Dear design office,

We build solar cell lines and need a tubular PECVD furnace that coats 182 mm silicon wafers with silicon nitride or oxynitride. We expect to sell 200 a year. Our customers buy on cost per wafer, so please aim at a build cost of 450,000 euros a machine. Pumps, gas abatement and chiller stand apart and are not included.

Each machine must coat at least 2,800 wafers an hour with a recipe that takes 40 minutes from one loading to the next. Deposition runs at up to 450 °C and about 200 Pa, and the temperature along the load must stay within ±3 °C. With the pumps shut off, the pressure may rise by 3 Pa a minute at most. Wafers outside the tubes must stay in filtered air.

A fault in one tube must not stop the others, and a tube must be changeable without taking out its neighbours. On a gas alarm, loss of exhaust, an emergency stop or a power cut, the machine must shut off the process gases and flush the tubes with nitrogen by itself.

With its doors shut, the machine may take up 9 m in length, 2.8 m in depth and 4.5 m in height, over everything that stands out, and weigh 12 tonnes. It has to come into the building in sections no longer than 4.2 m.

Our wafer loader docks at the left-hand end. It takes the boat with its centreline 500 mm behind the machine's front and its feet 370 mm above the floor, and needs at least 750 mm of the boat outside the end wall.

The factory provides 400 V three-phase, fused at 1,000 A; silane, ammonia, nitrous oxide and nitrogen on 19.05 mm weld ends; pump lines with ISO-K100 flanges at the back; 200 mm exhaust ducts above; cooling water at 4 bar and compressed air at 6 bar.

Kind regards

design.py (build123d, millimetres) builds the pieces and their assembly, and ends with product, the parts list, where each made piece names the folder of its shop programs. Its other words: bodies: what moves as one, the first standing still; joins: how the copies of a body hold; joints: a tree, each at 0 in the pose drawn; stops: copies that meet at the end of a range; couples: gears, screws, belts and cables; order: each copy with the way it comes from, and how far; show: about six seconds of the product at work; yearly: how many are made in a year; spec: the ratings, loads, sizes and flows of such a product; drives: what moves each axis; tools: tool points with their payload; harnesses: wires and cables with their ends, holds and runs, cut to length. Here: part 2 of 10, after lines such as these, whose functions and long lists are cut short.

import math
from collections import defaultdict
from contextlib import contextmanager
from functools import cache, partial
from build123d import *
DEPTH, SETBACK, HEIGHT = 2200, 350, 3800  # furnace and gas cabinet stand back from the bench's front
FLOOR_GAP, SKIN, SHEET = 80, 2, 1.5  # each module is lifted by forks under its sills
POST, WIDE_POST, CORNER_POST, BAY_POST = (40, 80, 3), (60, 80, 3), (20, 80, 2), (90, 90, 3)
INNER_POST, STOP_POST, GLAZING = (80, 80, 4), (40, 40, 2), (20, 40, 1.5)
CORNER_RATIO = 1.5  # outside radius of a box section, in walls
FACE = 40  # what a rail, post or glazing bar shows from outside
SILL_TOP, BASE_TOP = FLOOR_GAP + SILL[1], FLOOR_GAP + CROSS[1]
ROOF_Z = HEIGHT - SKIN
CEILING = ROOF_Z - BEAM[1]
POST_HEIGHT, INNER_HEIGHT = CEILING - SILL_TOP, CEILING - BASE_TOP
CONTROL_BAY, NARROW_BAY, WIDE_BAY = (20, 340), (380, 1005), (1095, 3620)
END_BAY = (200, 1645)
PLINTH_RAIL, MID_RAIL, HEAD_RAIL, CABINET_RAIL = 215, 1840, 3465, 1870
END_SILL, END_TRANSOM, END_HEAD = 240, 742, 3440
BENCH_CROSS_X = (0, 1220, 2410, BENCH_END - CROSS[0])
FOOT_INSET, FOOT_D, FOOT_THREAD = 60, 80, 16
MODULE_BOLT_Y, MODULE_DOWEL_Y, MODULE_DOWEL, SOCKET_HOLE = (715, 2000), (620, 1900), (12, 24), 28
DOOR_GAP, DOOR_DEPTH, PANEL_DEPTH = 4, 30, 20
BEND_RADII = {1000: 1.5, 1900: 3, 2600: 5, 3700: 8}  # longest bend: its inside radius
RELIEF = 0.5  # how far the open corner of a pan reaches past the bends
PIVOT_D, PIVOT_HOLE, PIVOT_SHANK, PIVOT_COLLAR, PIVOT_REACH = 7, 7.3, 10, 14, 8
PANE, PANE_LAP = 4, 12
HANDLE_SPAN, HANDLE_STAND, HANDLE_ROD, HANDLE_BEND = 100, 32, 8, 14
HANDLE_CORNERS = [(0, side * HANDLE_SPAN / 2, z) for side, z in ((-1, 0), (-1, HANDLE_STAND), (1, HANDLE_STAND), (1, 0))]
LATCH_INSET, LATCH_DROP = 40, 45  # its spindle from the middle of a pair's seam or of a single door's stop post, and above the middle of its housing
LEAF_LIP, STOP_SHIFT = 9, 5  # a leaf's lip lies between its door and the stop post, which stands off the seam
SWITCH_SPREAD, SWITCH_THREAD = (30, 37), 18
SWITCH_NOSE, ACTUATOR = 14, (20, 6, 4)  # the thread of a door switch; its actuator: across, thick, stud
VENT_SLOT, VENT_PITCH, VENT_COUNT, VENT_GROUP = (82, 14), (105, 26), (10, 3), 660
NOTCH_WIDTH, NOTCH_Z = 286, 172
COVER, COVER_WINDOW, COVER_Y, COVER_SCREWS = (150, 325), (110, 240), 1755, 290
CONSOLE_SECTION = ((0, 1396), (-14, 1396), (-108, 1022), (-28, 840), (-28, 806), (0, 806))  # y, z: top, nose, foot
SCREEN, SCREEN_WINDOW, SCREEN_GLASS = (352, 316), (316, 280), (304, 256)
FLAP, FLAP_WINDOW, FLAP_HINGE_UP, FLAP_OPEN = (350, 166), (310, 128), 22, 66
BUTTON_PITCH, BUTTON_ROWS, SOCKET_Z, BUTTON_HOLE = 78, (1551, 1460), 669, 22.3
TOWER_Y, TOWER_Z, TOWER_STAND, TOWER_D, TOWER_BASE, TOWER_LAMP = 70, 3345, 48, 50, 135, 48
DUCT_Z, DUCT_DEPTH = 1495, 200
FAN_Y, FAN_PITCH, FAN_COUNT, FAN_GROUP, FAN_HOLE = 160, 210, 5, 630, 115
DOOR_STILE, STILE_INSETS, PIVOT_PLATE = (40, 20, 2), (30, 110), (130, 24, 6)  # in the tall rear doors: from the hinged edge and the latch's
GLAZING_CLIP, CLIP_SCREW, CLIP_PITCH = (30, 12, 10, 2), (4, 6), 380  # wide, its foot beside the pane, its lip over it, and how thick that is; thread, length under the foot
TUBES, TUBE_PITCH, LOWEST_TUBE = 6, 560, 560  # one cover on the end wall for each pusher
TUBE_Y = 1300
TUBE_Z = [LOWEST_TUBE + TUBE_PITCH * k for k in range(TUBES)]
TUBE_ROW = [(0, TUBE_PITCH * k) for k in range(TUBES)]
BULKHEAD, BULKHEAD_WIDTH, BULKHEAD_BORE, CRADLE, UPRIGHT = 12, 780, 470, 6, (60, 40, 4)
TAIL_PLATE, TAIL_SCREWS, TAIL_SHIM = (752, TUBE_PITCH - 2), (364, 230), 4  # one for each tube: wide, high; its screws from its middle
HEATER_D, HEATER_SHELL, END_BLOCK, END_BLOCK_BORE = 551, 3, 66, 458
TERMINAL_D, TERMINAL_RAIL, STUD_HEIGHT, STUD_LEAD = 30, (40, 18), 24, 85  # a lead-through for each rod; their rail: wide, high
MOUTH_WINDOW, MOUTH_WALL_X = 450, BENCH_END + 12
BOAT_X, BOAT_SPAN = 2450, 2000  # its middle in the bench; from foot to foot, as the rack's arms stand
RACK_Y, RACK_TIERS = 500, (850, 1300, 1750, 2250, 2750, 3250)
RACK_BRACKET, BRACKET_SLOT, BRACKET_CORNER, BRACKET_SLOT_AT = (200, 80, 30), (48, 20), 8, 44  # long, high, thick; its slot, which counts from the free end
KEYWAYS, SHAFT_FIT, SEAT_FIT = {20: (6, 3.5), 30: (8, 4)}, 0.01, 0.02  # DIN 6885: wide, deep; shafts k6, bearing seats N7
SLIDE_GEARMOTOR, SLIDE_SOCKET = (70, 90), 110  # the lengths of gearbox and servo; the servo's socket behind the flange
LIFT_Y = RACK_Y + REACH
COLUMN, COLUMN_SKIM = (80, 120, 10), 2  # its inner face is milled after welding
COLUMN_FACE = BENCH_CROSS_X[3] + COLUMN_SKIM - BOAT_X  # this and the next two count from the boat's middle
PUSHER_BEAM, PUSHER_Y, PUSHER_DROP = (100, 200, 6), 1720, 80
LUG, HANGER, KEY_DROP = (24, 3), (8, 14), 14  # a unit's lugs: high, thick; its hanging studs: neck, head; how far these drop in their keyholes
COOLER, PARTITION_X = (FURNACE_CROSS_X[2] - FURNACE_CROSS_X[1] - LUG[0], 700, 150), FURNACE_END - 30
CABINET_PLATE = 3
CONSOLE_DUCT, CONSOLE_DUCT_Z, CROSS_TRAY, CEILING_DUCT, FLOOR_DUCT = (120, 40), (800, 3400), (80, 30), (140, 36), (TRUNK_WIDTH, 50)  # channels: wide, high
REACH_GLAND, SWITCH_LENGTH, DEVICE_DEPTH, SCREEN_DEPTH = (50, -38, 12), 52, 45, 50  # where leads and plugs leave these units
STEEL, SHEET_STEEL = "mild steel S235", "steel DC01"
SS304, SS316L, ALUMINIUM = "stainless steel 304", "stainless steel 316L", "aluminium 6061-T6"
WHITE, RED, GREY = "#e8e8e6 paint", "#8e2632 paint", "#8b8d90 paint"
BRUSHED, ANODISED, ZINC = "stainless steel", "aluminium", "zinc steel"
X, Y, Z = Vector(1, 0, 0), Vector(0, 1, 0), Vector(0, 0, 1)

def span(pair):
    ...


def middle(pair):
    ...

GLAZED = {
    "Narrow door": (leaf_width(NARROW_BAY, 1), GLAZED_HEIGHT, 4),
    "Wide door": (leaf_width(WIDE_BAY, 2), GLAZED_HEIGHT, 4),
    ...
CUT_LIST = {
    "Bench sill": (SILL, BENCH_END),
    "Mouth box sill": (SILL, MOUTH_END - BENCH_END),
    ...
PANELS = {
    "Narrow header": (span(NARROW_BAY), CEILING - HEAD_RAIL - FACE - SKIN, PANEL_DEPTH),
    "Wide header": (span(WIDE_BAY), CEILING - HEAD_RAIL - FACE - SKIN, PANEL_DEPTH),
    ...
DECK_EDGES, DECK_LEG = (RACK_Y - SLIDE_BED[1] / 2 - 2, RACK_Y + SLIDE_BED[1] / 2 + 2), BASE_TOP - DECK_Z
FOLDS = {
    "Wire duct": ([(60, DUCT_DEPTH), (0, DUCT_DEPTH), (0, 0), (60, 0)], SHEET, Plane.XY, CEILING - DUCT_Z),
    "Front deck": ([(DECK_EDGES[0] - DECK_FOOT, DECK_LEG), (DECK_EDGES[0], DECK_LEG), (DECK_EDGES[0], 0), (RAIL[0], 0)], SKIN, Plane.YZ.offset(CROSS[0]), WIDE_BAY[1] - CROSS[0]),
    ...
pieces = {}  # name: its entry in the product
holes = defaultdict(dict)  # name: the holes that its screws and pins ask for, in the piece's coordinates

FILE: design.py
keyholes = defaultdict(set)  # name: where the studs of units hang in this sheet
screw_sets = {}  # name: the head, size, length and places of the screws of one joint


def made(name, material, finish, **more):
    """Enters the piece that the function builds as made."""
    pieces[name] = {"folder": name.lower().replace(" ", "_"), "material": material, "finish": finish, **more}
    return cache


def bought(name, catalogue, finish, grams, **more):
    """Enters the piece that the function builds as bought."""
    pieces[name] = {"bought": catalogue, "finish": finish, "grams": grams, **more}
    return cache


def thread(d, pitch, start, end, male=True):
    return {"male": male, "d": d, "pitch": pitch, "from": list(start), "to": list(end)}


def both(half):
    return -half, half


def spread(length, pitch):
    """Places of screws along a rail, rack or edge that lies centred."""
    spaces = int((length - 24) // pitch)
    return [pitch * (k - spaces / 2) for k in range(spaces + 1)]


def polar(radius, degrees):
    return radius * math.cos(math.radians(degrees)), radius * math.sin(math.radians(degrees))


def block(x, y, z, mode=Mode.ADD):
    """A box between limits."""
    with Locations((middle(x), middle(y), middle(z))):
        Box(abs(span(x)), abs(span(y)), abs(span(z)), mode=mode)


def barrel(d, start, end, mode=Mode.ADD):
    """A cylinder from point to point; a plain number is a height on the z axis."""
    a, b = (Z * p if isinstance(p, (int, float)) else Vector(p) for p in (start, end))
    with Locations(Location(Plane((a + b) / 2, z_dir=b - a))):
        Cylinder(d / 2, (b - a).length, mode=mode)


def rounded_line(corners, radii, closed):
    """A wire through the corners, each rounded by its radius."""
    corners, turns = [Vector(p) for p in corners], []
    for before, p, after, r in zip([corners[-1], *corners], corners, [*corners[1:], corners[0]], radii):
        back, on = (before - p).normalized(), (after - p).normalized()
        half = math.radians(back.get_angle(on)) / 2
        turns.append((p + back * (r / math.tan(half)), p + (back + on).normalized() * (r / math.sin(half) - r), p + on * (r / math.tan(half))) if r else (p,))
    edges = []
    for k, turn in enumerate(turns):
        start = turns[(k + 1) % len(turns)][0]
        if len(turn) > 1:
            edges.append(Edge.make_three_point_arc(*turn))
        if (closed or turn is not turns[-1]) and (start - turn[-1]).length > 1e-6:
            edges.append(Edge.make_line(turn[-1], start))
    return Wire(edges)


def outline(points, radius=0, plane=Plane.XY):
    """A sketch through the points; a third number rounds that corner, radius all the others."""
    with BuildSketch() as sketch:
        make_face(rounded_line([p[:2] for p in points], [p[2] if len(p) > 2 else radius for p in points], closed=True).edges())
    return plane * sketch.sketch


def turned(profile, mode=Mode.ADD):
    """Revolves a closed profile of (r, z) about the z axis."""
    revolve(outline(profile, plane=Plane.XZ), Axis.Z, mode=mode)


def o_ring(bore, cord):
    """The cord of a large ring has sixteen sides"""
    turned([((bore + cord) / 2 + r, z) for r, z in (polar(cord / 2, 360 * k / 16) for k in range(16))])


def plate(points, thick, radius=0, start=0, mode=Mode.ADD):
    """Extrudes an outline from z = start upward."""
    extrude(outline(points, radius, Plane.XY.offset(start)), thick, dir=Z, mode=mode)


def oblong(x, y):
    return [(x[0], y[0]), (x[1], y[0]), (x[1], y[1]), (x[0], y[1])]


def pierce(centres, size, radius=0, z=(-25, 25)):
    """Cuts a round hole (size: a diameter) or a window (size: wide, high) at each centre."""
    with BuildSketch() as cutter:
        if not isinstance(size, tuple):
            Circle(size / 2)
        elif radius:
            RectangleRounded(*size, radius)
        else:
            Rectangle(*size)
    extrude([Pos(*centre, z[0]) * cutter.face() for centre in centres], span(z), dir=Z, mode=Mode.SUBTRACT)


def saddle(centres, d, play, z=(-25, 25)):
    """Cuts a seat in which a round piece of this diameter lies on a third of its girth, with play above and beside it."""
    pierce(centres, d, z=z)
    pierce([(x, y + play) for x, y in centres], d + play, z=z)


def sawn(name, mitred=False):
    """The box section of the cut list, along z from 0; mitres shorten its +y side."""
    (wide, high, wall), length = CUT_LIST[name]
    with BuildSketch() as section:
        RectangleRounded(wide, high, CORNER_RATIO * wall)
        RectangleRounded(wide - 2 * wall, high - 2 * wall, (CORNER_RATIO - 1) * wall, mode=Mode.SUBTRACT)
    extrude(section.sketch, length)
    if mitred:
        side = outline([(-high / 2 - 1, -1), (high / 2 + 1, high + 1), (high / 2 + 1, length - high - 1), (-high / 2 - 1, length + 1)], plane=Plane.YZ)
        extrude(side, wide, both=True, mode=Mode.INTERSECT)


def bend_radius(length):
    return next(r for longest, r in BEND_RADII.items() if length <= longest)


def pan_radii(name):
    """Of the bends at the sides, and of those above and below."""
    wide, high, deep = PANELS[name]
    r = bend_radius(max(wide, high))
    return (r, min(r, 3)) if high > wide else (min(r, 3), r)


def fold_section(points, thick, radius, plane):
    """The section of a sheet that lies to the left of a line of corners, bent at this inside radius."""
    line = [Vector(p) for p in points]
    lefts = [Z.cross(b - a).normalized() for a, b in zip(line, line[1:])]
    near, far = [], []
    for p, before, after in zip(line, [lefts[0], *lefts], [*lefts, lefts[-1]]):
        q, turn = p + (before + after) * (thick / (1 + before.dot(after))), before.cross(after).Z
        radii = (0, 0) if abs(turn) < 1e-9 else (radius + thick, radius) if turn > 0 else (radius, radius + thick)
        near.append((p.X, p.Y, radii[0]))
        far.append((q.X, q.Y, radii[1]))
    return outline(near + far[::-1], plane=plane)


def fold_radius(name):
    corners, thick, plane, length = FOLDS[name]
    return max(thick, bend_radius(length))


def folded(name):
    """The folded sheet of the list."""
    corners, thick, plane, length = FOLDS[name]
    extrude(fold_section(corners, thick, fold_radius(name), plane), length, dir=plane.z_dir)


def window(centre, out, along, size, radius=5):
    """Cuts a window through the sheet at centre; size: its length along, its width."""
    extrude(outline(oblong(both(size[0] / 2), both(size[1] / 2)), radius, Plane(centre, along, out)), 2 * SKIN, both=True, mode=Mode.SUBTRACT)


def pan(name, lip=0):
    """The panel of the list with four flanges: its face lies centred on z = 0, the flanges point to -z. A lip turns outward from the right one."""
    wide, high, deep = PANELS[name]
    x, y, (side, end) = wide / 2, high / 2, pan_radii(name)
    a, b = x - side - SHEET - RELIEF, y - end - SHEET - RELIEF
    right = [(x + lip, SHEET - deep), (x, SHEET - deep)] if lip else [(x, -deep)]
    extrude(fold_section([*right, (x, 0), (-x, 0), (-x, -deep)], SHEET, side, Plane.XZ), b, both=True)
    for line in ([(y, -deep), (y, 0), (b, 0)], [(-b, 0), (-y, 0), (-y, -deep)]):
        extrude(fold_section(line, SHEET, end, Plane.YZ), a, both=True)


def flat(name):
    """The flat panel of the list: its face lies centred on z = 0."""
    wide, high, thick = PANELS[name]
    plate(oblong(both(wide / 2), both(high / 2)), thick, start=-thick)


def bent_rod(points, d, radius, wall=0):
    """Rod or tube along a line of corners."""
    with BuildSketch(Plane(points[0], z_dir=Vector(points[1]) - Vector(points[0]))) as section:
        Circle(d / 2)
        if wall:
            Circle(d / 2 - wall, mode=Mode.SUBTRACT)
    sweep(section.sketch, rounded_line(points, [0, *[radius] * (len(points) - 2), 0], closed=False))


def cut_keyholes(name):
    """The stud's head passes the eye, and its neck lies on the end of the slot."""
    spots, slot = sorted(keyholes[name]), HANGER[0] + 0.4
    pierce([(x, y + KEY_DROP) for x, y in spots], HANGER[1] + 2)
    with BuildSketch() as slots, Locations(*[(x, y + (KEY_DROP - HANGER[0] / 2) / 2) for x, y in spots]):
        SlotOverall(KEY_DROP + HANGER[0] / 2, slot, rotation=90)
    extrude(slots.sketch, CABINET_PLATE, both=True, mode=Mode.SUBTRACT)


def drill(name):
    """The holes for the screws and pins that the layout puts into this piece; threads are plain, at the major diameter."""
    sizes = defaultdict(list)
    for hole in holes[name].values():
        sizes[hole["d"], hole["depth"]].append(Location(Plane(hole["at"], z_dir=hole["along"])))
    for (d, depth), spots in sizes.items():
        with Locations(*spots):
            Cylinder(d / 2, depth, align=(Align.CENTER, Align.CENTER, Align.MIN), mode=Mode.SUBTRACT)


# ================================================================ standard parts
# Metric screws: pitch, clearance hole, cap head, key
METRIC = {4: (0.7, 4.5, 7, 3), 5: (0.8, 5.5, 8.5, 4), 6: (1, 6.6, 10, 5), 8: (1.25, 9, 13, 6), 10: (1.5, 11, 16, 8), 12: (1.75, 13.5, 18, 10)}
BUTTON_HEADS = {4: (7.6, 2.2, 2.5), 5: (9.5, 2.75, 3), 6: (10.5, 3.3, 4), 10: (17.5, 5.5, 6)}  # across, high, key


@cache
def make_cap_screw(d, length):
    """ISO 4762"""
    head, key = METRIC[d][2:]
    with BuildPart() as piece:
        turned([(0, -length), (d / 2, -length), (d / 2, 0), (head / 2, 0), (head / 2, 0.9 * d), (head / 2 - 0.1 * d, d), (0, d)])
        with BuildSketch(Plane.XY.offset(d)):
            RegularPolygon(key / 2, 6, major_radius=False)
        extrude(amount=-0.55 * d, mode=Mode.SUBTRACT)
    return piece.part


@cache
def make_button_screw(d, length):
    """ISO 7380"""
    head, high, key = BUTTON_HEADS[d]
    with BuildPart() as piece:
        turned([(0, -length), (d / 2, -length), (d / 2, 0), (head / 2, 0), (head / 2, 0.2 * high), (0.4 * head, 0.6 * high), (0.24 * head, high), (0, high)])
        with BuildSketch(Plane.XY.offset(high)):
            RegularPolygon(key / 2, 6, major_radius=False)
        extrude(amount=-0.6 * high, mode=Mode.SUBTRACT)
    return piece.part


@cache
def make_screw_set(name):
    """All the screws of one joint, or of a row of like joints, stand as one item"""
    head, d, length, spots = screw_sets[name]
    one = (make_cap_screw if head == "Cap" else make_button_screw)(d, length)
    with BuildPart() as piece, Locations(*spots):
        add(one)
    return piece.part


@bought("Module nuts", "pair of hexagon nuts, M12", ZINC, 32, threads=[thread(12, 1.75, (x, 0, 0), (x, 0, 10.8), male=False) for x in both(span(MODULE_BOLT_Y) / 2)])
def make_module_nuts():
    with BuildPart() as piece:
        with BuildSketch():
            with GridLocations(span(MODULE_BOLT_Y), 0, 2, 1):
                RegularPolygon(9, 6, major_radius=False)
                Circle(6, mode=Mode.SUBTRACT)
        extrude(amount=10.8)
    return piece.part


@bought("Module dowels", "pair of hardened dowel pins, 12 m6, 24 long", "steel", 42)
def make_module_dowels():
    d, length = MODULE_DOWEL
    with BuildPart() as piece:
        with Locations(*[(y, 0) for y in MODULE_DOWEL_Y]):
            barrel(d + 2 * SHAFT_FIT, *both(length / 2))
        chamfer(piece.edges().filter_by(GeomType.CIRCLE), 2)
    return piece.part


@bought("Levelling foot", "levelling foot M16 x 120, base 80, 15 kN", "blackened steel", 480, threads=[thread(FOOT_THREAD, 2, (0, 0, 40), (0, 0, SILL_TOP))])
def make_levelling_foot():
    with BuildPart() as piece:
        turned([(0, 0), (FOOT_D / 2, 0), (FOOT_D / 2, 10), (26, 22), (12, 28), (FOOT_THREAD / 2, 28), (FOOT_THREAD / 2, SILL_TOP), (0, SILL_TOP)])
        with BuildSketch(Plane.XY.offset(27)):
            RegularPolygon(11, 6, major_radius=False)
        extrude(amount=13)
    return piece.part


# ================================================================ frames
@made("Bench sill", STEEL, WHITE)
def make_bench_sill():
    with BuildPart() as piece:
        sawn("Bench sill")
        drill("Bench sill")
    return piece.part


@made("Mouth box sill", STEEL, WHITE)
def make_mouth_box_sill():
    with BuildPart() as piece:
        sawn("Mouth box sill")
        drill("Mouth box sill")
    return piece.part


@made("Furnace sill", STEEL, WHITE)
def make_furnace_sill():
    with BuildPart() as piece:
        sawn("Furnace sill")
        drill("Furnace sill")
    return piece.part


@made("Gas cabinet sill", STEEL, WHITE)
def make_gas_cabinet_sill():
    with BuildPart() as piece:
        sawn("Gas cabinet sill")
        drill("Gas cabinet sill")
    return piece.part


@made("Bench top rail", STEEL, WHITE)
def make_bench_top_rail():
    with BuildPart() as piece:
        sawn("Bench top rail")
        drill("Bench top rail")
    return piece.part


@made("Mouth box top rail", STEEL, WHITE)
def make_mouth_box_top_rail():
    with BuildPart() as piece:
        sawn("Mouth box top rail")
        drill("Mouth box top rail")
    return piece.part


@made("Furnace top rail", STEEL, WHITE)
def make_furnace_top_rail():
    with BuildPart() as piece:
        sawn("Furnace top rail")
        drill("Furnace top rail")
    return piece.part


@made("Gas cabinet top rail", STEEL, WHITE)
def make_gas_cabinet_top_rail():
    with BuildPart() as piece:
        sawn("Gas cabinet top rail")
        drill("Gas cabinet top rail")
    return piece.part


@made("Bench cross member", STEEL, WHITE)
def make_bench_cross_member():
    with BuildPart() as piece:
        sawn("Bench cross member")
        drill("Bench cross member")
    return piece.part


@made("Cabinet cross member", STEEL, WHITE)
def make_cabinet_cross_member():
    with BuildPart() as piece:
        sawn("Cabinet cross member")
        drill("Cabinet cross member")
    return piece.part


@made("Bench roof beam", STEEL, WHITE)
def make_bench_roof_beam():
    with BuildPart() as piece:
        sawn("Bench roof beam")
        drill("Bench roof beam")
    return piece.part


@made("Cabinet roof beam", STEEL, WHITE)
def make_cabinet_roof_beam():
    with BuildPart() as piece:
        sawn("Cabinet roof beam")
        drill("Cabinet roof beam")
    return piece.part


@made("Post", STEEL, WHITE)
def make_post():
    with BuildPart() as piece:
        sawn("Post")
        drill("Post")
    return piece.part


@made("Lamp post", STEEL, WHITE)
def make_lamp_post():
    with BuildPart() as piece:
        sawn("Lamp post")
        drill("Lamp post")
    return piece.part


@made("Control post", STEEL, WHITE)
def make_control_post():
    with BuildPart() as piece:
        sawn("Control post")
        drill("Control post")
    return piece.part


@made("Wide post", STEEL, WHITE)
def make_wide_post():
    with BuildPart() as piece:
        sawn("Wide post")
        drill("Wide post")
    return piece.part


@made("Corner post", STEEL, WHITE)
def make_corner_post():
    with BuildPart() as piece:
        sawn("Corner post")
        drill("Corner post")
    return piece.part


@made("Bay post", STEEL, WHITE)
def make_bay_post():
    with BuildPart() as piece:
        sawn("Bay post")
        drill("Bay post")
    return piece.part


@made("Stop post", STEEL, WHITE)
def make_stop_post():
    with BuildPart() as piece:
        sawn("Stop post")
        drill("Stop post")
    return piece.part


@made("Inner post", STEEL, WHITE)
def make_inner_post():
    with BuildPart() as piece:
        sawn("Inner post")
        drill("Inner post")
    return piece.part


@made("Upright", STEEL, WHITE)
def make_upright():
    with BuildPart() as piece:
        sawn("Upright")
        drill("Upright")
    return piece.part


@made("Furnace upright", STEEL, WHITE)
def make_furnace_upright():
    with BuildPart() as piece:
        sawn("Furnace upright")
        drill("Furnace upright")
    return piece.part


def milled_column(name, side):
    """The faces that carry the lift's rails and racks are milled parallel, and to their distance, in the welded frame."""
    sawn(name)
    block((side * (COLUMN[0] / 2 - COLUMN_SKIM), side * COLUMN[0]), both(COLUMN[1]), (0, INNER_HEIGHT), Mode.SUBTRACT)


@made("Left column", STEEL, WHITE)
def make_left_column():
    with BuildPart() as piece:
        milled_column("Left column", 1)
        drill("Left column")
    return piece.part


@made("Right column", STEEL, WHITE)
def make_right_column():
    with BuildPart() as piece:
        milled_column("Right column", -1)
        drill("Right column")
    return piece.part


@made("Door slide bar", STEEL, WHITE)
def make_door_slide_bar():
    with BuildPart() as piece:
        sawn("Door slide bar")
        drill("Door slide bar")
    return piece.part


@made("Furnace strut", STEEL, WHITE)
def make_furnace_strut():
    with BuildPart() as piece:
        sawn("Furnace strut")
        drill("Furnace strut")
    return piece.part


@made("Control bay rail", STEEL, WHITE)
def make_control_bay_rail():
    with BuildPart() as piece:
        sawn("Control bay rail")
        drill("Control bay rail")
    return piece.part


@made("Narrow bay rail", STEEL, WHITE)
def make_narrow_bay_rail():
    with BuildPart() as piece:
        sawn("Narrow bay rail")
        drill("Narrow bay rail")
    return piece.part


@made("Wide bay rail", STEEL, WHITE)
def make_wide_bay_rail():
    with BuildPart() as piece:
        sawn("Wide bay rail")
        drill("Wide bay rail")
    return piece.part


@made("Mouth bay rail", STEEL, WHITE)
def make_mouth_bay_rail():
    with BuildPart() as piece:
        sawn("Mouth bay rail")
        drill("Mouth bay rail")
    return piece.part


@made("Furnace bay rail", STEEL, WHITE)
def make_furnace_bay_rail():
    with BuildPart() as piece:
        sawn("Furnace bay rail")
        drill("Furnace bay rail")
    return piece.part


@made("Gas bay rail", STEEL, WHITE)
def make_gas_bay_rail():
    with BuildPart() as piece:
        sawn("Gas bay rail")
        drill("Gas bay rail")
    return piece.part


@made("Gas end rail", STEEL, WHITE)
def make_gas_end_rail():
    with BuildPart() as piece:
        sawn("Gas end rail")
        drill("Gas end rail")
    return piece.part


@made("End rail", STEEL, WHITE)
def make_end_rail():
    with BuildPart() as piece:
        sawn("End rail")
        drill("End rail")
    return piece.part


@made("Pusher beam", STEEL, WHITE)
def make_pusher_beam():
    with BuildPart() as piece:
        sawn("Pusher beam")
        drill("Pusher beam")
    return piece.part


TUBE_HOLES = [z - middle((BASE_TOP, CEILING)) for z in TUBE_Z]  # heights on a sheet that stands from the base to the ceiling


@made("Mouth bulkhead", STEEL, WHITE)
def make_mouth_bulkhead():
    """Carries the six mouth flanges"""
    with BuildPart() as piece:
        flat("Mouth bulkhead")
        pierce([(0, z) for z in TUBE_HOLES], BULKHEAD_BORE)
        drill("Mouth bulkhead")
    return piece.part


@made("Tail plate", STEEL, WHITE)
def make_tail_plate():
    """Carries one tail flange, is centred on its tube, and comes off to change that heater alone"""
    with BuildPart() as piece:
        flat("Tail plate")
        pierce([(0, 0)], BULKHEAD_BORE)
        drill("Tail plate")
    return piece.part


@bought("Tail shims", f"set of {2 * TUBES} laminated stainless shim strips, peeled in steps of 0.1 from 8 thick", BRUSHED, 790 * TUBES, material=SS304)
def make_tail_shims():
    """A pair sets each tail plate to the measured length of its quartz tube"""
    with BuildPart() as piece:
        with Locations(*TUBE_ROW), Locations(*[(x, 0) for x in both(TAIL_SCREWS[0])]):
            block(both(TAIL_PLATE[0] / 2 - TAIL_SCREWS[0]), both(TAIL_PLATE[1] / 2), (0, TAIL_SHIM))
        drill("Tail shims")
    return piece.part


@made("Tail strip", STEEL, WHITE)
def make_tail_strip():
    """Shuts the wall above and below the tail plates"""
    with BuildPart() as piece:
        flat("Tail strip")
    return piece.part


@made("Heater cradle", STEEL, WHITE)
def make_heater_cradle():
    """The heaters slide into its bores from the tail end, and their terminal rails into notches that keep them from turning"""
    play, (wide, high) = 2, TERMINAL_RAIL
    with BuildPart() as piece:
        flat("Heater cradle")
        saddle([(0, z) for z in TUBE_HOLES], HEATER_D, play)
        pierce([(HEATER_D / 2, z) for z in TUBE_HOLES], (2 * (high + STUD_HEIGHT + play), wide + 2 * play), CRADLE)
        drill("Heater cradle")
    return piece.part


# ================================================================ fixed skin
@made("Narrow header", SHEET_STEEL, WHITE)
def make_narrow_header():
    with BuildPart() as piece:
        pan("Narrow header")
        drill("Narrow header")
    return piece.part


@made("Wide header", SHEET_STEEL, WHITE)
def make_wide_header():
    with BuildPart() as piece:
        pan("Wide header")
        drill("Wide header")
    return piece.part


@made("Control plinth", SHEET_STEEL, WHITE)
def make_control_plinth():
    with BuildPart() as piece:
        pan("Control plinth")
        drill("Control plinth")
    return piece.part


@made("Narrow plinth", SHEET_STEEL, WHITE)
def make_narrow_plinth():
    with BuildPart() as piece:
        pan("Narrow plinth")
        drill("Narrow plinth")
    return piece.part


@made("Filler panel", SHEET_STEEL, WHITE)
def make_filler_panel():
    with BuildPart() as piece:
        pan("Filler panel")
        drill("Filler panel")
    return piece.part


@made("Mouth box band", SHEET_STEEL, WHITE)
def make_mouth_box_band():
    with BuildPart() as piece:
        flat("Mouth box band")
        drill("Mouth box band")
    return piece.part


@made("Mouth box lower cover", SHEET_STEEL, WHITE)
def make_mouth_box_lower_cover():
    """With the two covers off, tube doors and mouth flanges pass edgewise through the back"""
    with BuildPart() as piece:
        flat("Mouth box lower cover")
        drill("Mouth box lower cover")
    return piece.part


@made("Mouth box upper cover", SHEET_STEEL, WHITE)
def make_mouth_box_upper_cover():
    with BuildPart() as piece:
        flat("Mouth box upper cover")
        drill("Mouth box upper cover")
    return piece.part


@made("Gas cabinet back", SHEET_STEEL, WHITE)
def make_gas_cabinet_back():
    with BuildPart() as piece:
        pan("Gas cabinet back")
        drill("Gas cabinet back")
    return piece.part


@made("Button panel", SHEET_STEEL, RED)
def make_button_panel():
    with BuildPart() as piece:
        pan("Button panel")
        drill("Button panel")
    return piece.part


@made("Socket panel", SHEET_STEEL, RED)
def make_socket_panel():
    with BuildPart() as piece:
        pan("Socket panel")
        drill("Socket panel")
    return piece.part


@made("Mouth box side", SHEET_STEEL, WHITE)
def make_mouth_box_side():
    with BuildPart() as piece:
        flat("Mouth box side")
        drill("Mouth box side")
    return piece.part


@made("End front strip", SHEET_STEEL, WHITE)
def make_end_front_strip():
    with BuildPart() as piece:
        flat("End front strip")
        drill("End front strip")
    return piece.part


@made("End band", SHEET_STEEL, WHITE)
def make_end_band():
    with BuildPart() as piece:
        flat("End band")
        drill("End band")
    return piece.part


@made("Gas end lower panel", SHEET_STEEL, WHITE)
def make_gas_end_lower_panel():
    with BuildPart() as piece:
        flat("Gas end lower panel")
        drill("Gas end lower panel")
    return piece.part


@made("Gas end upper panel", SHEET_STEEL, WHITE)
def make_gas_end_upper_panel():
    with BuildPart() as piece:
        flat("Gas end upper panel")
        drill("Gas end upper panel")
    return piece.part


@made("Bench roof", SHEET_STEEL, WHITE)
def make_bench_roof():
    with BuildPart() as piece:
        flat("Bench roof")
        drill("Bench roof")
    return piece.part


@made("Mouth box roof", SHEET_STEEL, WHITE)
def make_mouth_box_roof():
    with BuildPart() as piece:
        flat("Mouth box roof")
        drill("Mouth box roof")
    return piece.part


@made("Gas cabinet roof", SHEET_STEEL, WHITE)
def make_gas_cabinet_roof():
    with BuildPart() as piece:
        flat("Gas cabinet roof")
        drill("Gas cabinet roof")
    return piece.part


@made("Furnace roof", SHEET_STEEL, WHITE)
def make_furnace_roof():
    with BuildPart() as piece:
        flat("Furnace roof")
        pierce([(0, TUBE_Y - middle((SETBACK, DEPTH)))], (COOLER[0] - 60, COOLER[1] - 60), 10)
        drill("Furnace roof")
    return piece.part


def vent_slots(centres, count):
    """Fields of slots through the face of a pan."""
    pierce([(x + p.position.X, y + p.position.Y) for x, y in centres for p in GridLocations(*VENT_PITCH, *count).local_locations], VENT_SLOT, z=both(2 * SHEET))


@made("Vented plinth", SHEET_STEEL, WHITE)
def make_vented_plinth():
    with BuildPart() as piece:
        pan("Vented plinth")
        vent_slots([(x, 0) for x in both(VENT_GROUP)], VENT_COUNT)
    return piece.part


@made("End plinth", SHEET_STEEL, WHITE)
def make_end_plinth():
    """Notched where the slide reaches the end wall."""
    with BuildPart() as piece:
        flat("End plinth")
        pierce([(DEPTH / 2 - RACK_Y, PANELS["End plinth"][1] / 2)], (NOTCH_WIDTH, 2 * (END_SILL - NOTCH_Z)), 3)
    return piece.part


def cover_windows(bottom, top):
    """The windows in front of the pushers' beams, in the end strip that lies between these heights."""
    across = middle((END_BAY[1], DEPTH)) - COVER_Y
    pierce([(across, z - PUSHER_DROP - middle((bottom, top))) for z in TUBE_Z if bottom < z < top], COVER_WINDOW, 5)


@made("End lower strip", SHEET_STEEL, WHITE)
def make_end_lower_strip():
    with BuildPart() as piece:
        flat("End lower strip")
        cover_windows(END_SILL, MID_RAIL)
        drill("End lower strip")
    return piece.part


@made("End upper strip", SHEET_STEEL, WHITE)
def make_end_upper_strip():
    with BuildPart() as piece:
        flat("End upper strip")
        cover_windows(MID_RAIL + FACE, ROOF_Z)
        drill("End upper strip")
    return piece.part


@made("Pusher cover", SHEET_STEEL, WHITE)
def make_pusher_cover():
    with BuildPart() as piece:
        plate(oblong(both(COVER[0] / 2), both(COVER[1] / 2)), SKIN, 4)
        drill("Pusher cover")
    return piece.part


@made("Mouth wall", SS304, BRUSHED)
def make_mouth_wall():
    """Parts the bench from the exhausted mouth box, with a window to each tube"""
    with BuildPart() as piece:
        flat("Mouth wall")
        pierce([(DEPTH / 2 - TUBE_Y, z) for z in TUBE_HOLES], MOUTH_WINDOW)
        drill("Mouth wall")
    return piece.part


@made("Wire duct", SHEET_STEEL, WHITE)
def make_wire_duct():
    with BuildPart() as piece:
        folded("Wire duct")
        window((0, END_BAY[0] - CROSS_TRAY[0] / 2 - BAY_POST[1], MID_RAIL + 50 - DUCT_Z), X, Y, (CROSS_TRAY[0] - 6, 96))
        drill("Wire duct")
    return piece.part


FAN_X = [(k - FAN_COUNT // 2) * FAN_PITCH for k in range(FAN_COUNT)]


@made("Front deck", SS304, BRUSHED)
def make_front_deck():
    """The ledge behind the doors, through which the fans blow up the rack. x and y are the bench's, its top is z = 0."""
    with BuildPart() as piece:
        folded("Front deck")
        for x, deep in (((CONTROL_BAY[1], NARROW_BAY[0]), POST[1]), ((NARROW_BAY[1], WIDE_BAY[0]), BAY_POST[1])):
            pierce([(middle(x), 0)], (span(x) + 4, 2 * deep + 4), 3)
        pierce([(BOAT_X + group + x, FAN_Y) for group in both(FAN_GROUP) for x in FAN_X], FAN_HOLE)
        drill("Front deck")
    return piece.part


@made("Rear deck", SS304, BRUSHED)
def make_rear_deck():
    """The floor under manipulator and pushers. x and y are the bench's, its top is z = 0."""
    with BuildPart() as piece:
        folded("Rear deck")
        pierce([(BOAT_X + x, LIFT_Y) for x in both(COLUMN_FACE - COLUMN_SKIM + COLUMN[0] / 2)], (COLUMN[0] + 8, COLUMN[1] + 8), 3)
        window((SLIDE_MOTOR_X + SLIDE_SOCKET, DECK_EDGES[1], DECK_LEG / 2 - 4), Y, X, (70, 40))  # for the slide motor's cable
        drill("Rear deck")
    return piece.part

@bought("Fan tray", "fan tray, five 120 mm fans with guards, 24 V 60 W", "black plastic", 3200)
def make_fan_tray():
    with BuildPart() as piece:
        block(both(FAN_X[-1] + 85), both(64), (-42, 0))
        with Locations(*[(x, 0) for x in FAN_X]):
            barrel(FAN_HOLE, -42, 0, Mode.SUBTRACT)
            barrel(48, -42, -4)
            block(both(60), both(3), (-8, -4))
            block(both(3), both(60), (-8, -4))
        drill("Fan tray")
    return piece.part


@bought("Ceiling lamp", "LED batten 1250 mm, 24 V 20 W", "white plastic", 900)
def make_ceiling_lamp():
    length = BENCH_CROSS_X[1]
    with BuildPart() as piece:
        block((-15, length + 15), both(22), (-4, 0))
        extrude(outline([(-22, -4), (22, -4), (22, -36, 14), (-22, -36, 14)], plane=Plane.YZ.offset(55)), length - 110, dir=X)
        drill("Ceiling lamp")
    return piece.part


# ================================================================ glazed doors and windows
@made("Narrow door rail", SS304, BRUSHED)
def make_narrow_door_rail():
    with BuildPart() as piece:
        sawn("Narrow door rail", mitred=True)
        drill("Narrow door rail")
    return piece.part


@made("Narrow door stile", SS304, BRUSHED)
def make_narrow_door_stile():
    with BuildPart() as piece:
        sawn("Narrow door stile", mitred=True)
        drill("Narrow door stile")
    return piece.part


@made("Wide door rail", SS304, BRUSHED)
def make_wide_door_rail():
    with BuildPart() as piece:
        sawn("Wide door rail", mitred=True)
        drill("Wide door rail")
    return piece.part


@made("Wide door stile", SS304, BRUSHED)
def make_wide_door_stile():
    with BuildPart() as piece:
        sawn("Wide door stile", mitred=True)
        drill("Wide door stile")
    return piece.part


@made("End door rail", SS304, BRUSHED)
def make_end_door_rail():
    with BuildPart() as piece:
        sawn("End door rail", mitred=True)
        drill("End door rail")
    return piece.part


@made("End door stile", SS304, BRUSHED)
def make_end_door_stile():
    with BuildPart() as piece:
        sawn("End door stile", mitred=True)
        drill("End door stile")
    return piece.part


@made("End window rail", SS304, BRUSHED)
def make_end_window_rail():
    with BuildPart() as piece:
        sawn("End window rail", mitred=True)
        drill("End window rail")
    return piece.part


@made("End window stile", SS304, BRUSHED)
def make_end_window_stile():
    with BuildPart() as piece:
        sawn("End window stile", mitred=True)
        drill("End window stile")
    return piece.part


@made("End light rail", SS304, BRUSHED)
def make_end_light_rail():
    with BuildPart() as piece:
        sawn("End light rail", mitred=True)
        drill("End light rail")
    return piece.part


@made("End light stile", SS304, BRUSHED)
def make_end_light_stile():
    with BuildPart() as piece:
        sawn("End light stile", mitred=True)
        drill("End light stile")
    return piece.part


@made("Narrow door bar", SS304, BRUSHED)
def make_narrow_door_bar():
    with BuildPart() as piece:
        sawn("Narrow door bar")
        drill("Narrow door bar")
    return piece.part


@made("Wide door bar", SS304, BRUSHED)
def make_wide_door_bar():
    with BuildPart() as piece:
        sawn("Wide door bar")
        drill("Wide door bar")
    return piece.part


@made("End door bar", SS304, BRUSHED)
def make_end_door_bar():
    with BuildPart() as piece:
        sawn("End door bar")
        drill("End door bar")
    return piece.part


@made("End window bar", SS304, BRUSHED)
def make_end_window_bar():
    with BuildPart() as piece:
        sawn("End window bar")
        drill("End window bar")
    return piece.part


@made("End window mullion", SS304, BRUSHED)
def make_end_window_mullion():
    with BuildPart() as piece:
        sawn("End window mullion")
        drill("End window mullion")
    return piece.part


def pane(name):
    """Toughened glass that laps the back of its frame, centred on z = 0 to its thickness."""
    wide, high, rows = GLAZED[name.removesuffix(" pane")]
    plate(oblong(both(wide / 2 - FACE + PANE_LAP), both(high / 2 - FACE + PANE_LAP)), PANE)


@made("Narrow door pane", "soda-lime glass", "clear")
def make_narrow_door_pane():
    with BuildPart() as piece:
        pane("Narrow door pane")
    return piece.part


@made("Wide door pane", "soda-lime glass", "clear")
def make_wide_door_pane():
    with BuildPart() as piece:
        pane("Wide door pane")
    return piece.part


@made("End door pane", "soda-lime glass", "clear")
def make_end_door_pane():
    with BuildPart() as piece:
        pane("End door pane")
    return piece.part


@made("End window pane", "soda-lime glass", "clear")
def make_end_window_pane():
    with BuildPart() as piece:
        pane("End window pane")
    return piece.part


@made("End light pane", "soda-lime glass", "clear")
def make_end_light_pane():
    with BuildPart() as piece:
        pane("End light pane")
    return piece.part


def clip_places(name):
    """Round a pane's edge, below, right, above and left: for each side its places, with y pointing over the glass."""
    a, b = (size / 2 - FACE + PANE_LAP for size in GLAZED[name][:2])
    return [[Rot(0, 0, 90 * k) * Pos(x, -out) for x in spread(2 * along, CLIP_PITCH)] for k, (along, out) in enumerate(((a, b), (b, a)) * 2)]


def bought_clips(name):
    spots = [(place * Pos(0, -GLAZING_CLIP[1] / 2)).position for side in clip_places(name) for place in side]
    (d, length), count = CLIP_SCREW, len(spots)
    studs = [thread(d, METRIC[d][0], *[(round(spot.X, 3), round(spot.Y, 3), z) for z in (0, -length)]) for spot in spots]
    return bought(f"{name} clips", f"set of {count} lined stainless retainers for {PANE} glass, each with its M{d} screw", BRUSHED, 22 * count, material=SS304, threads=studs)


def glazing_clips(name):
    """The pane stands on the feet of the lower ones, and their lips hold it on its tape. With their screws they stand as one item"""
    (wide, foot, lip, thick), (d, length) = GLAZING_CLIP, CLIP_SCREW
    with Locations(*[place for side in clip_places(name) for place in side]):
        block(both(wide / 2), (-foot, 0), (0, PANE))
        block(both(wide / 2), (-foot, lip), (PANE, PANE + thick))
        with Locations((0, -foot / 2)):
            barrel(d, -length, 0)
            barrel(BUTTON_HEADS[d][0], PANE + thick, PANE + thick + BUTTON_HEADS[d][1])


@bought_clips("Narrow door")
def make_narrow_door_clips():
    with BuildPart() as piece:
        glazing_clips("Narrow door")
    return piece.part


@bought_clips("Wide door")
def make_wide_door_clips():
    with BuildPart() as piece:
        glazing_clips("Wide door")
    return piece.part


@bought_clips("End door")
def make_end_door_clips():
    with BuildPart() as piece:
        glazing_clips("End door")
    return piece.part


@bought_clips("End window")
def make_end_window_clips():
    with BuildPart() as piece:
        glazing_clips("End window")
    return piece.part


@bought_clips("End light")
def make_end_light_clips():
    with BuildPart() as piece:
        glazing_clips("End light")
    return piece.part


@made("Bow handle", SS304, BRUSHED)
def make_bow_handle():
    with BuildPart() as piece:
        bent_rod(HANDLE_CORNERS, HANDLE_ROD, HANDLE_BEND)
    return piece.part


def pivot_profile(above, below):
    """Pressed through a rail, its collar on z = 0, with a stub for the door above, the door below or both."""
    r, shank, collar = PIVOT_D / 2, PIVOT_SHANK / 2 + 0.015, DOOR_GAP if above else SKIN
    top, shoulder, bottom = collar + PIVOT_REACH, 0.5 - FACE - DOOR_GAP, -FACE - DOOR_GAP - PIVOT_REACH
    foot = [(0, bottom), (r - 1, bottom), (r, bottom + 1), (r, shoulder), (shank, shoulder)] if below else [(0, -FACE), (shank - 0.5, -FACE), (shank, 0.5 - FACE)]
    head = [(r, collar), (r, top - 1), (r - 1, top), (0, top)] if above else [(0, collar)]
    return [*foot, (shank, 0), (PIVOT_COLLAR / 2, 0), (PIVOT_COLLAR / 2, collar), *head]


@made("Sill pivot", "stainless steel 303", BRUSHED)
def make_sill_pivot():
    with BuildPart() as piece:
        turned(pivot_profile(above=True, below=False))
    return piece.part


@made("Middle pivot", "stainless steel 303", BRUSHED)
def make_middle_pivot():
    with BuildPart() as piece:
        turned(pivot_profile(above=True, below=True))
    return piece.part


@made("Head pivot", "stainless steel 303", BRUSHED)
def make_head_pivot():
    with BuildPart() as piece:
        turned(pivot_profile(above=False, below=True))
    return piece.part


@made("Switch plate", STEEL, WHITE)
def make_switch_plate():
    with BuildPart() as piece:
        plate(oblong(both(SWITCH_SPREAD[0] + 20), both(SWITCH_SPREAD[1] + 20)), 4, 5)
        drill("Switch plate")
    return piece.part


@bought("Door switch", "coded safety switch M18 with holding magnet 30 N, 24 V", "#b3202a plastic", 70, threads=[thread(SWITCH_THREAD, 1, (0, 0, 0), (0, 0, SWITCH_NOSE))])
def make_door_switch():
    with BuildPart() as piece:
        turned([(0, 0), (SWITCH_THREAD / 2, 0), (SWITCH_THREAD / 2, SWITCH_NOSE), (13, SWITCH_NOSE), (13, SWITCH_LENGTH - 10), (6, SWITCH_LENGTH - 10), (6, SWITCH_LENGTH), (0, SWITCH_LENGTH)])
    return piece.part


@bought("Door actuator", "coded target with steel armature, the keeper of a 30 N magnet catch, M4 stud with thread lock", "#b3202a plastic", 12, threads=[thread(ACTUATOR[2], METRIC[ACTUATOR[2]][0], (0, 0, 0), (0, 0, -ACTUATOR[1]))])
def make_door_actuator():
    """On the back of a glazed door: the switch reads its code, and the switch's magnet holds its armature"""
    across, thick, stud = ACTUATOR
    with BuildPart() as piece:
        turned([(0, -thick), (stud / 2, -thick), (stud / 2, 0), (across / 2, 0), (across / 2, thick, 1), (0, thick)])
    return piece.part


# ================================================================ cabinet doors
LATCH_FROM_EDGE = {1: STOP_POST[0] / 2 + LATCH_INSET - DOOR_GAP, 2: LATCH_INSET - DOOR_GAP / 2}  # in a single door, in one of a pair


def latch_spot(name):
    """Where a door has its latch: by the left edge at half height, or within reach on a tall one."""
    wide, high, deep = PANELS[name]
    return LATCH_FROM_EDGE[1 + (name.replace("door", "leaf") in PANELS)] - wide / 2, min(LATCH_DROP, 1400 - high / 2)


def door_pan(name):
    """A pan with the keyhole for its latch."""
    x, y = latch_spot(name)
    pan(name)
    pierce([(x, y)], BUTTON_HOLE)
    pierce([(x, y - 20)], (16, 40), 2)


def vented_door_pan(name):
    """With an air intake"""
    door_pan(name)
    vent_slots([(0, y) for y in both(PANELS[name][1] / 4)], (8, 6))


@made("Mouth box lower door", SHEET_STEEL, WHITE)
def make_mouth_box_lower_door():
    with BuildPart() as piece:
        door_pan("Mouth box lower door")
        drill("Mouth box lower door")
    return piece.part


@made("Mouth box upper door", SHEET_STEEL, WHITE)
def make_mouth_box_upper_door():
    with BuildPart() as piece:
        door_pan("Mouth box upper door")
        drill("Mouth box upper door")
    return piece.part


@made("Furnace lower door", SHEET_STEEL, WHITE)
def make_furnace_lower_door():
    with BuildPart() as piece:
        door_pan("Furnace lower door")
        drill("Furnace lower door")
    return piece.part


@made("Furnace upper door", SHEET_STEEL, WHITE)
def make_furnace_upper_door():
    with BuildPart() as piece:
        door_pan("Furnace upper door")
        drill("Furnace upper door")
    return piece.part


@made("Gas cabinet lower door", SHEET_STEEL, WHITE)
def make_gas_cabinet_lower_door():
    with BuildPart() as piece:
        door_pan("Gas cabinet lower door")
        drill("Gas cabinet lower door")
    return piece.part


@made("Gas cabinet upper door", SHEET_STEEL, WHITE)
def make_gas_cabinet_upper_door():
    with BuildPart() as piece:
        door_pan("Gas cabinet upper door")
        drill("Gas cabinet upper door")
    return piece.part


@made("Furnace lower leaf", SHEET_STEEL, WHITE)
def make_furnace_lower_leaf():
    with BuildPart() as piece:
        pan("Furnace lower leaf", LEAF_LIP)
        drill("Furnace lower leaf")
    return piece.part


@made("Furnace upper leaf", SHEET_STEEL, WHITE)
def make_furnace_upper_leaf():
    with BuildPart() as piece:
        pan("Furnace upper leaf", LEAF_LIP)
        drill("Furnace upper leaf")
    return piece.part


@made("Gas cabinet lower leaf", SHEET_STEEL, WHITE)
def make_gas_cabinet_lower_leaf():
    with BuildPart() as piece:
        pan("Gas cabinet lower leaf", LEAF_LIP)
        drill("Gas cabinet lower leaf")
    return piece.part


@made("Gas cabinet upper leaf", SHEET_STEEL, WHITE)
def make_gas_cabinet_upper_leaf():
    with BuildPart() as piece:
        pan("Gas cabinet upper leaf", LEAF_LIP)
        drill("Gas cabinet upper leaf")
    return piece.part


@made("Bench rear door", SHEET_STEEL, WHITE)
def make_bench_rear_door():
    with BuildPart() as piece:
        vented_door_pan("Bench rear door")
        drill("Bench rear door")
    return piece.part


@made("Furnace rear door", SHEET_STEEL, WHITE)
def make_furnace_rear_door():
    with BuildPart() as piece:
        vented_door_pan("Furnace rear door")
        drill("Furnace rear door")
    return piece.part


@made("Isolator rear door", SHEET_STEEL, WHITE)
def make_isolator_rear_door():
    with BuildPart() as piece:
        vented_door_pan("Isolator rear door")
        drill("Isolator rear door")
    return piece.part


@made("Rear door stile", STEEL, WHITE)
def make_rear_door_stile():
    with BuildPart() as piece:
        sawn("Rear door stile")
    return piece.part


@made("Pivot plate", STEEL, WHITE)
def make_pivot_plate():
    """Lies in the corner of a rear door, bears on the pivot at its origin, and leads the door's weight into the stile"""
    length, wide, thick = PIVOT_PLATE
    with BuildPart() as piece:
        plate(oblong((-12, length - 12), (7 - wide, 7)), thick, 4)
        pierce([(0, 0)], PIVOT_HOLE)
    return piece.part


SNAP_NECK = [(10, -20), (10, -7), (11.6, -SHEET - 0.1), (11, -SHEET - 0.1), (11, 0)]  # catches behind a 22 mm hole in a door or panel
LATCH = "snap-in quarter-turn lever latch 125 x 30 with long spindle and cam"


@bought("Latch housing", LATCH, "#4a4c50 plastic", 90)
def make_latch_housing():
    with BuildPart() as piece:
        plate(oblong(both(15), (-LATCH_DROP - 62, 62 - LATCH_DROP)), 5, 8)
        turned([(0, -20), *SNAP_NECK, (0, 0)])
        barrel(10.2, -20, 5, Mode.SUBTRACT)
    return piece.part


@bought("Latch lever", LATCH, "#4a4c50 plastic", 110)
def make_latch_lever():
    """Lever, spindle and the cam that turns behind the stop post."""
    grip = DOOR_DEPTH + STOP_POST[1]
    with BuildPart() as piece:
        plate(oblong(both(9), (-LATCH_DROP - 52, 10)), 7, 6, start=5)
        barrel(10, -grip, 5)
        barrel(14, -24, -20.1)
        plate(oblong((-36, 7), both(7)), 4, 3, start=-grip - 4)
    return piece.part


# ================================================================ console, buttons, signal tower
def console_face(k):
    """The plane of the console's face under its corner k, with the origin at the lower edge, and the face's length."""
    top, bottom = (Vector(0, *p) for p in CONSOLE_SECTION[k : k + 2])
    return Plane(bottom, X, X.cross(top - bottom)), (top - bottom).length


SCREEN_PLACE = Location(console_face(1)[0]) * Pos(0, console_face(1)[1] / 2)
FLAP_PLACE = Location(console_face(2)[0]) * Pos(0, FLAP_HINGE_UP)


@made("Console front", SHEET_STEEL, WHITE)
def make_console_front():
    with BuildPart() as piece:
        folded("Console front")
        for place, window in ((SCREEN_PLACE, SCREEN_WINDOW), (FLAP_PLACE * Pos(0, FLAP[1] / 2), FLAP_WINDOW)):
            with BuildSketch(Plane(place)):
                RectangleRounded(*window, 2)
            extrude(amount=-SHEET, mode=Mode.SUBTRACT)
        drill("Console front")
    return piece.part


@made("Console cheek", SHEET_STEEL, WHITE)
def make_console_cheek():
    with BuildPart() as piece:
        plate([CONSOLE_SECTION[0], *[(*p, 2 * SHEET) for p in CONSOLE_SECTION[1:-1]], CONSOLE_SECTION[-1]], SHEET)
    return piece.part


@made("Console rib", SHEET_STEEL, WHITE)
def make_console_rib():
    """Welded inside the console at each side, it reaches back between the posts and is screwed to one"""
    top, bottom = ((PANEL_DEPTH + SHEET, CONSOLE_SECTION[k][1]) for k in (0, -1))
    with BuildPart() as piece:
        with BuildSketch():
            add(outline([top, *[(*p, 2 * SHEET) for p in CONSOLE_SECTION[1:-1]], bottom]))
            offset(amount=-SHEET)
        extrude(amount=SHEET)
        drill("Console rib")
    return piece.part


TOUCH_PANEL = "touch panel PC 15 inch, 24 V 40 W"


@bought("Screen", TOUCH_PANEL, "#6a6b6d plastic", 3800)
def make_screen():
    with BuildPart() as piece:
        plate(oblong(both(SCREEN[0] / 2), both(SCREEN[1] / 2)), 7, 5)
        chamfer(piece.edges().group_by(Axis.Z)[-1], 2)
        plate(oblong(both(SCREEN_WINDOW[0] / 2), both(SCREEN_WINDOW[1] / 2)), 8, 2, start=-8)
        block(both(SCREEN_GLASS[0] / 2), both(SCREEN_GLASS[1] / 2), (-SCREEN_DEPTH, -8))
        pierce([(0, 0)], SCREEN_GLASS, z=(3, 7))
        drill("Screen")
    return piece.part


@bought("Screen glass", TOUCH_PANEL, "#7d8799 plastic", 400)
def make_screen_glass():
    with BuildPart() as piece:
        block(both(SCREEN_GLASS[0] / 2), both(SCREEN_GLASS[1] / 2), (3, 5))
    return piece.part


@made("Keyboard flap", SS304, BRUSHED)
def make_keyboard_flap():
    with BuildPart() as piece:
        plate(oblong(both(FLAP[0] / 2), (5, FLAP[1])), SHEET, 3)
        drill("Keyboard flap")
    return piece.part


@bought("Keyboard", "compact keyboard with touch pad, USB", "black plastic", 380)
def make_keyboard():
    """Lies on the flap when that is down"""
    with BuildPart() as piece:
        block(both(140), (32, 136), (-10, 0))
        with Locations((0, 84, -11)), GridLocations(19, 19, 14, 5):
            Box(16, 16, 2)
        drill("Keyboard")
    return piece.part


FLAP_HINGE, KNUCKLE = "friction hinge 340 mm with stop, 2 N m, weld-on", 4


@bought("Flap hinge leaf", FLAP_HINGE, BRUSHED, 120, material=SS304)
def make_flap_hinge_leaf():
    with BuildPart() as piece:
        block(both(170), (-16, -KNUCKLE - 0.5), (0, KNUCKLE))
        barrel(4, (-170, 0, KNUCKLE), (170, 0, KNUCKLE))
        for side in both(1):
            block((side * 150.1, side * 170), (-KNUCKLE - 1, KNUCKLE), (0, 2 * KNUCKLE))
    return piece.part


@bought("Flap hinge knuckle", FLAP_HINGE, BRUSHED, 130, material=SS304)
def make_flap_hinge_knuckle():
    lug = polar(8, 180 - FLAP_OPEN)  # lands on the fixed leaf when the flap is level
    with BuildPart() as piece:
        extrude(outline([(0, SHEET), (17, SHEET), (17, KNUCKLE), (6, KNUCKLE), (lug[0], KNUCKLE + lug[1]), (0, KNUCKLE)], plane=Plane.YZ), 150, both=True)
        barrel(7.6, (-150, 0, KNUCKLE), (150, 0, KNUCKLE))
        barrel(4.1, (-150, 0, KNUCKLE), (150, 0, KNUCKLE), Mode.SUBTRACT)
    return piece.part


def panel_device(head):
    """A 22 mm device (IEC 60947-5-1) that snaps into the panel at z = 0; head: its profile outside."""
    turned([(0, -DEVICE_DEPTH), (10, -DEVICE_DEPTH), *SNAP_NECK[1:], *head])


FLUSH_HEAD = [(14.5, 0), (14.5, 6), (13, 8), (11, 8), (11, 10, 1), (0, 10)]
STOP_BUTTON = "emergency stop 22 mm, 2 NC 24 V, with 60 mm guard collar"


@bought("Stop collar", STOP_BUTTON, "#e0b020 plastic", 70)
def make_stop_collar():
    with BuildPart() as piece:
        panel_device([(30, 0), (33, 24), (30, 24), (27, 4), (0, 4)])
    return piece.part


@bought("Stop mushroom", STOP_BUTTON, "#c0281e plastic", 20)
def make_stop_mushroom():
    with BuildPart() as piece:
        turned([(0, 4), (10, 4), (10, 18), (20, 18), (20, 28, 6), (0, 30)])
    return piece.part


@bought("Grey button", "push button 22 mm, grey, 1 NO 24 V", "#9a9a98 plastic", 40)
def make_grey_button():
    with BuildPart() as piece:
        panel_device(FLUSH_HEAD)
    return piece.part


@bought("Green button", "lit push button 22 mm, green, 1 NO 24 V", "#128a4a plastic", 40)
def make_green_button():
    with BuildPart() as piece:
        panel_device(FLUSH_HEAD)
    return piece.part


@bought("Amber lamp", "pilot lamp with buzzer 22 mm, amber, 24 V 1 W", "#f5b540 plastic", 35)
def make_amber_lamp():
    with BuildPart() as piece:
        panel_device([(15, 0), (15, 15, 7), (0, 15)])
    return piece.part


@bought("Mode selector", "selector switch 22 mm, black, 24 V", "black plastic", 45)
def make_mode_selector():
    with BuildPart() as piece:
        panel_device(FLUSH_HEAD)
        plate(oblong(both(3), both(9)), 12, 2, start=10)
    return piece.part


@bought("Service socket", "capped USB panel socket 22 mm", "#a89c98 plastic", 30)
def make_service_socket():
    with BuildPart() as piece:
        panel_device([(13.5, 0), (13.5, 7, 2), (0, 7)])
    return piece.part


@bought("Pilot lamp", "pilot lamp M22, green, 24 V 0.5 W", "#14452c plastic", 30, threads=[thread(22, 1, (0, 0, 0), (0, 0, -12))])
def make_pilot_lamp():
    with BuildPart() as piece:
        turned([(0, -35), (9, -35), (9, -12), (11, -12), (11, 0), (16, 0), (16, 16, 7), (0, 16)])
    return piece.part


SIGNAL_TOWER = "signal tower 50 mm, four lamps, wall bracket, 24 V 6 W"


@bought("Tower base", SIGNAL_TOWER, "#dedbd0 plastic", 260)
def make_tower_base():
    """Its bracket lies on the wall at x = 0."""
    with BuildPart() as piece:
        block((-6, 0), both(22), both(42))
        extrude(outline([(-6, -20), (-6, 20), (-TOWER_STAND - 14, 20), (-TOWER_STAND - 14, -20, 18)], plane=Plane.XZ), 14, both=True)
        with Locations((-TOWER_STAND, 0)):
            barrel(20, 20, TOWER_BASE - 52)
            barrel(TOWER_D, TOWER_BASE - 52, TOWER_BASE)
        drill("Tower base")
    return piece.part


def tower_lens():
    r = TOWER_D / 2
    turned([(0, 0), (r - 1.5, 0), (r - 1.5, 3), (r, 3), (r, TOWER_LAMP, 2), (0, TOWER_LAMP)])


@bought("Tower blue lamp", SIGNAL_TOWER, "#0f4f86 plastic", 60)
def make_tower_blue_lamp():
    with BuildPart() as piece:
        tower_lens()
    return piece.part


@bought("Tower green lamp", SIGNAL_TOWER, "#0f8a55 plastic", 60)
def make_tower_green_lamp():
    with BuildPart() as piece:
        tower_lens()
    return piece.part


@bought("Tower amber lamp", SIGNAL_TOWER, "#b5481c plastic", 60)
def make_tower_amber_lamp():
    with BuildPart() as piece:
        tower_lens()
    return piece.part


@bought("Tower red lamp", SIGNAL_TOWER, "#6e1418 plastic", 60)
def make_tower_red_lamp():
    with BuildPart() as piece:
        tower_lens()
    return piece.part


# ================================================================ cooling rack
@made("Rack post", SS304, BRUSHED)
def make_rack_post():
    with BuildPart() as piece:
        sawn("Rack post")
        drill("Rack post")
    return piece.part


@made("Rack bracket", SS304, "#e4e6e8 steel")
def make_rack_bracket():
    """A bright block behind each post on every tier, to which the arm is welded."""
    long, high, thick = RACK_BRACKET
    with BuildPart() as piece:
        block((0, long), both(high / 2), (-thick, 0))
        pierce([(BRACKET_SLOT_AT, 0)], BRACKET_SLOT, BRACKET_CORNER, z=(-thick, 0))
    return piece.part
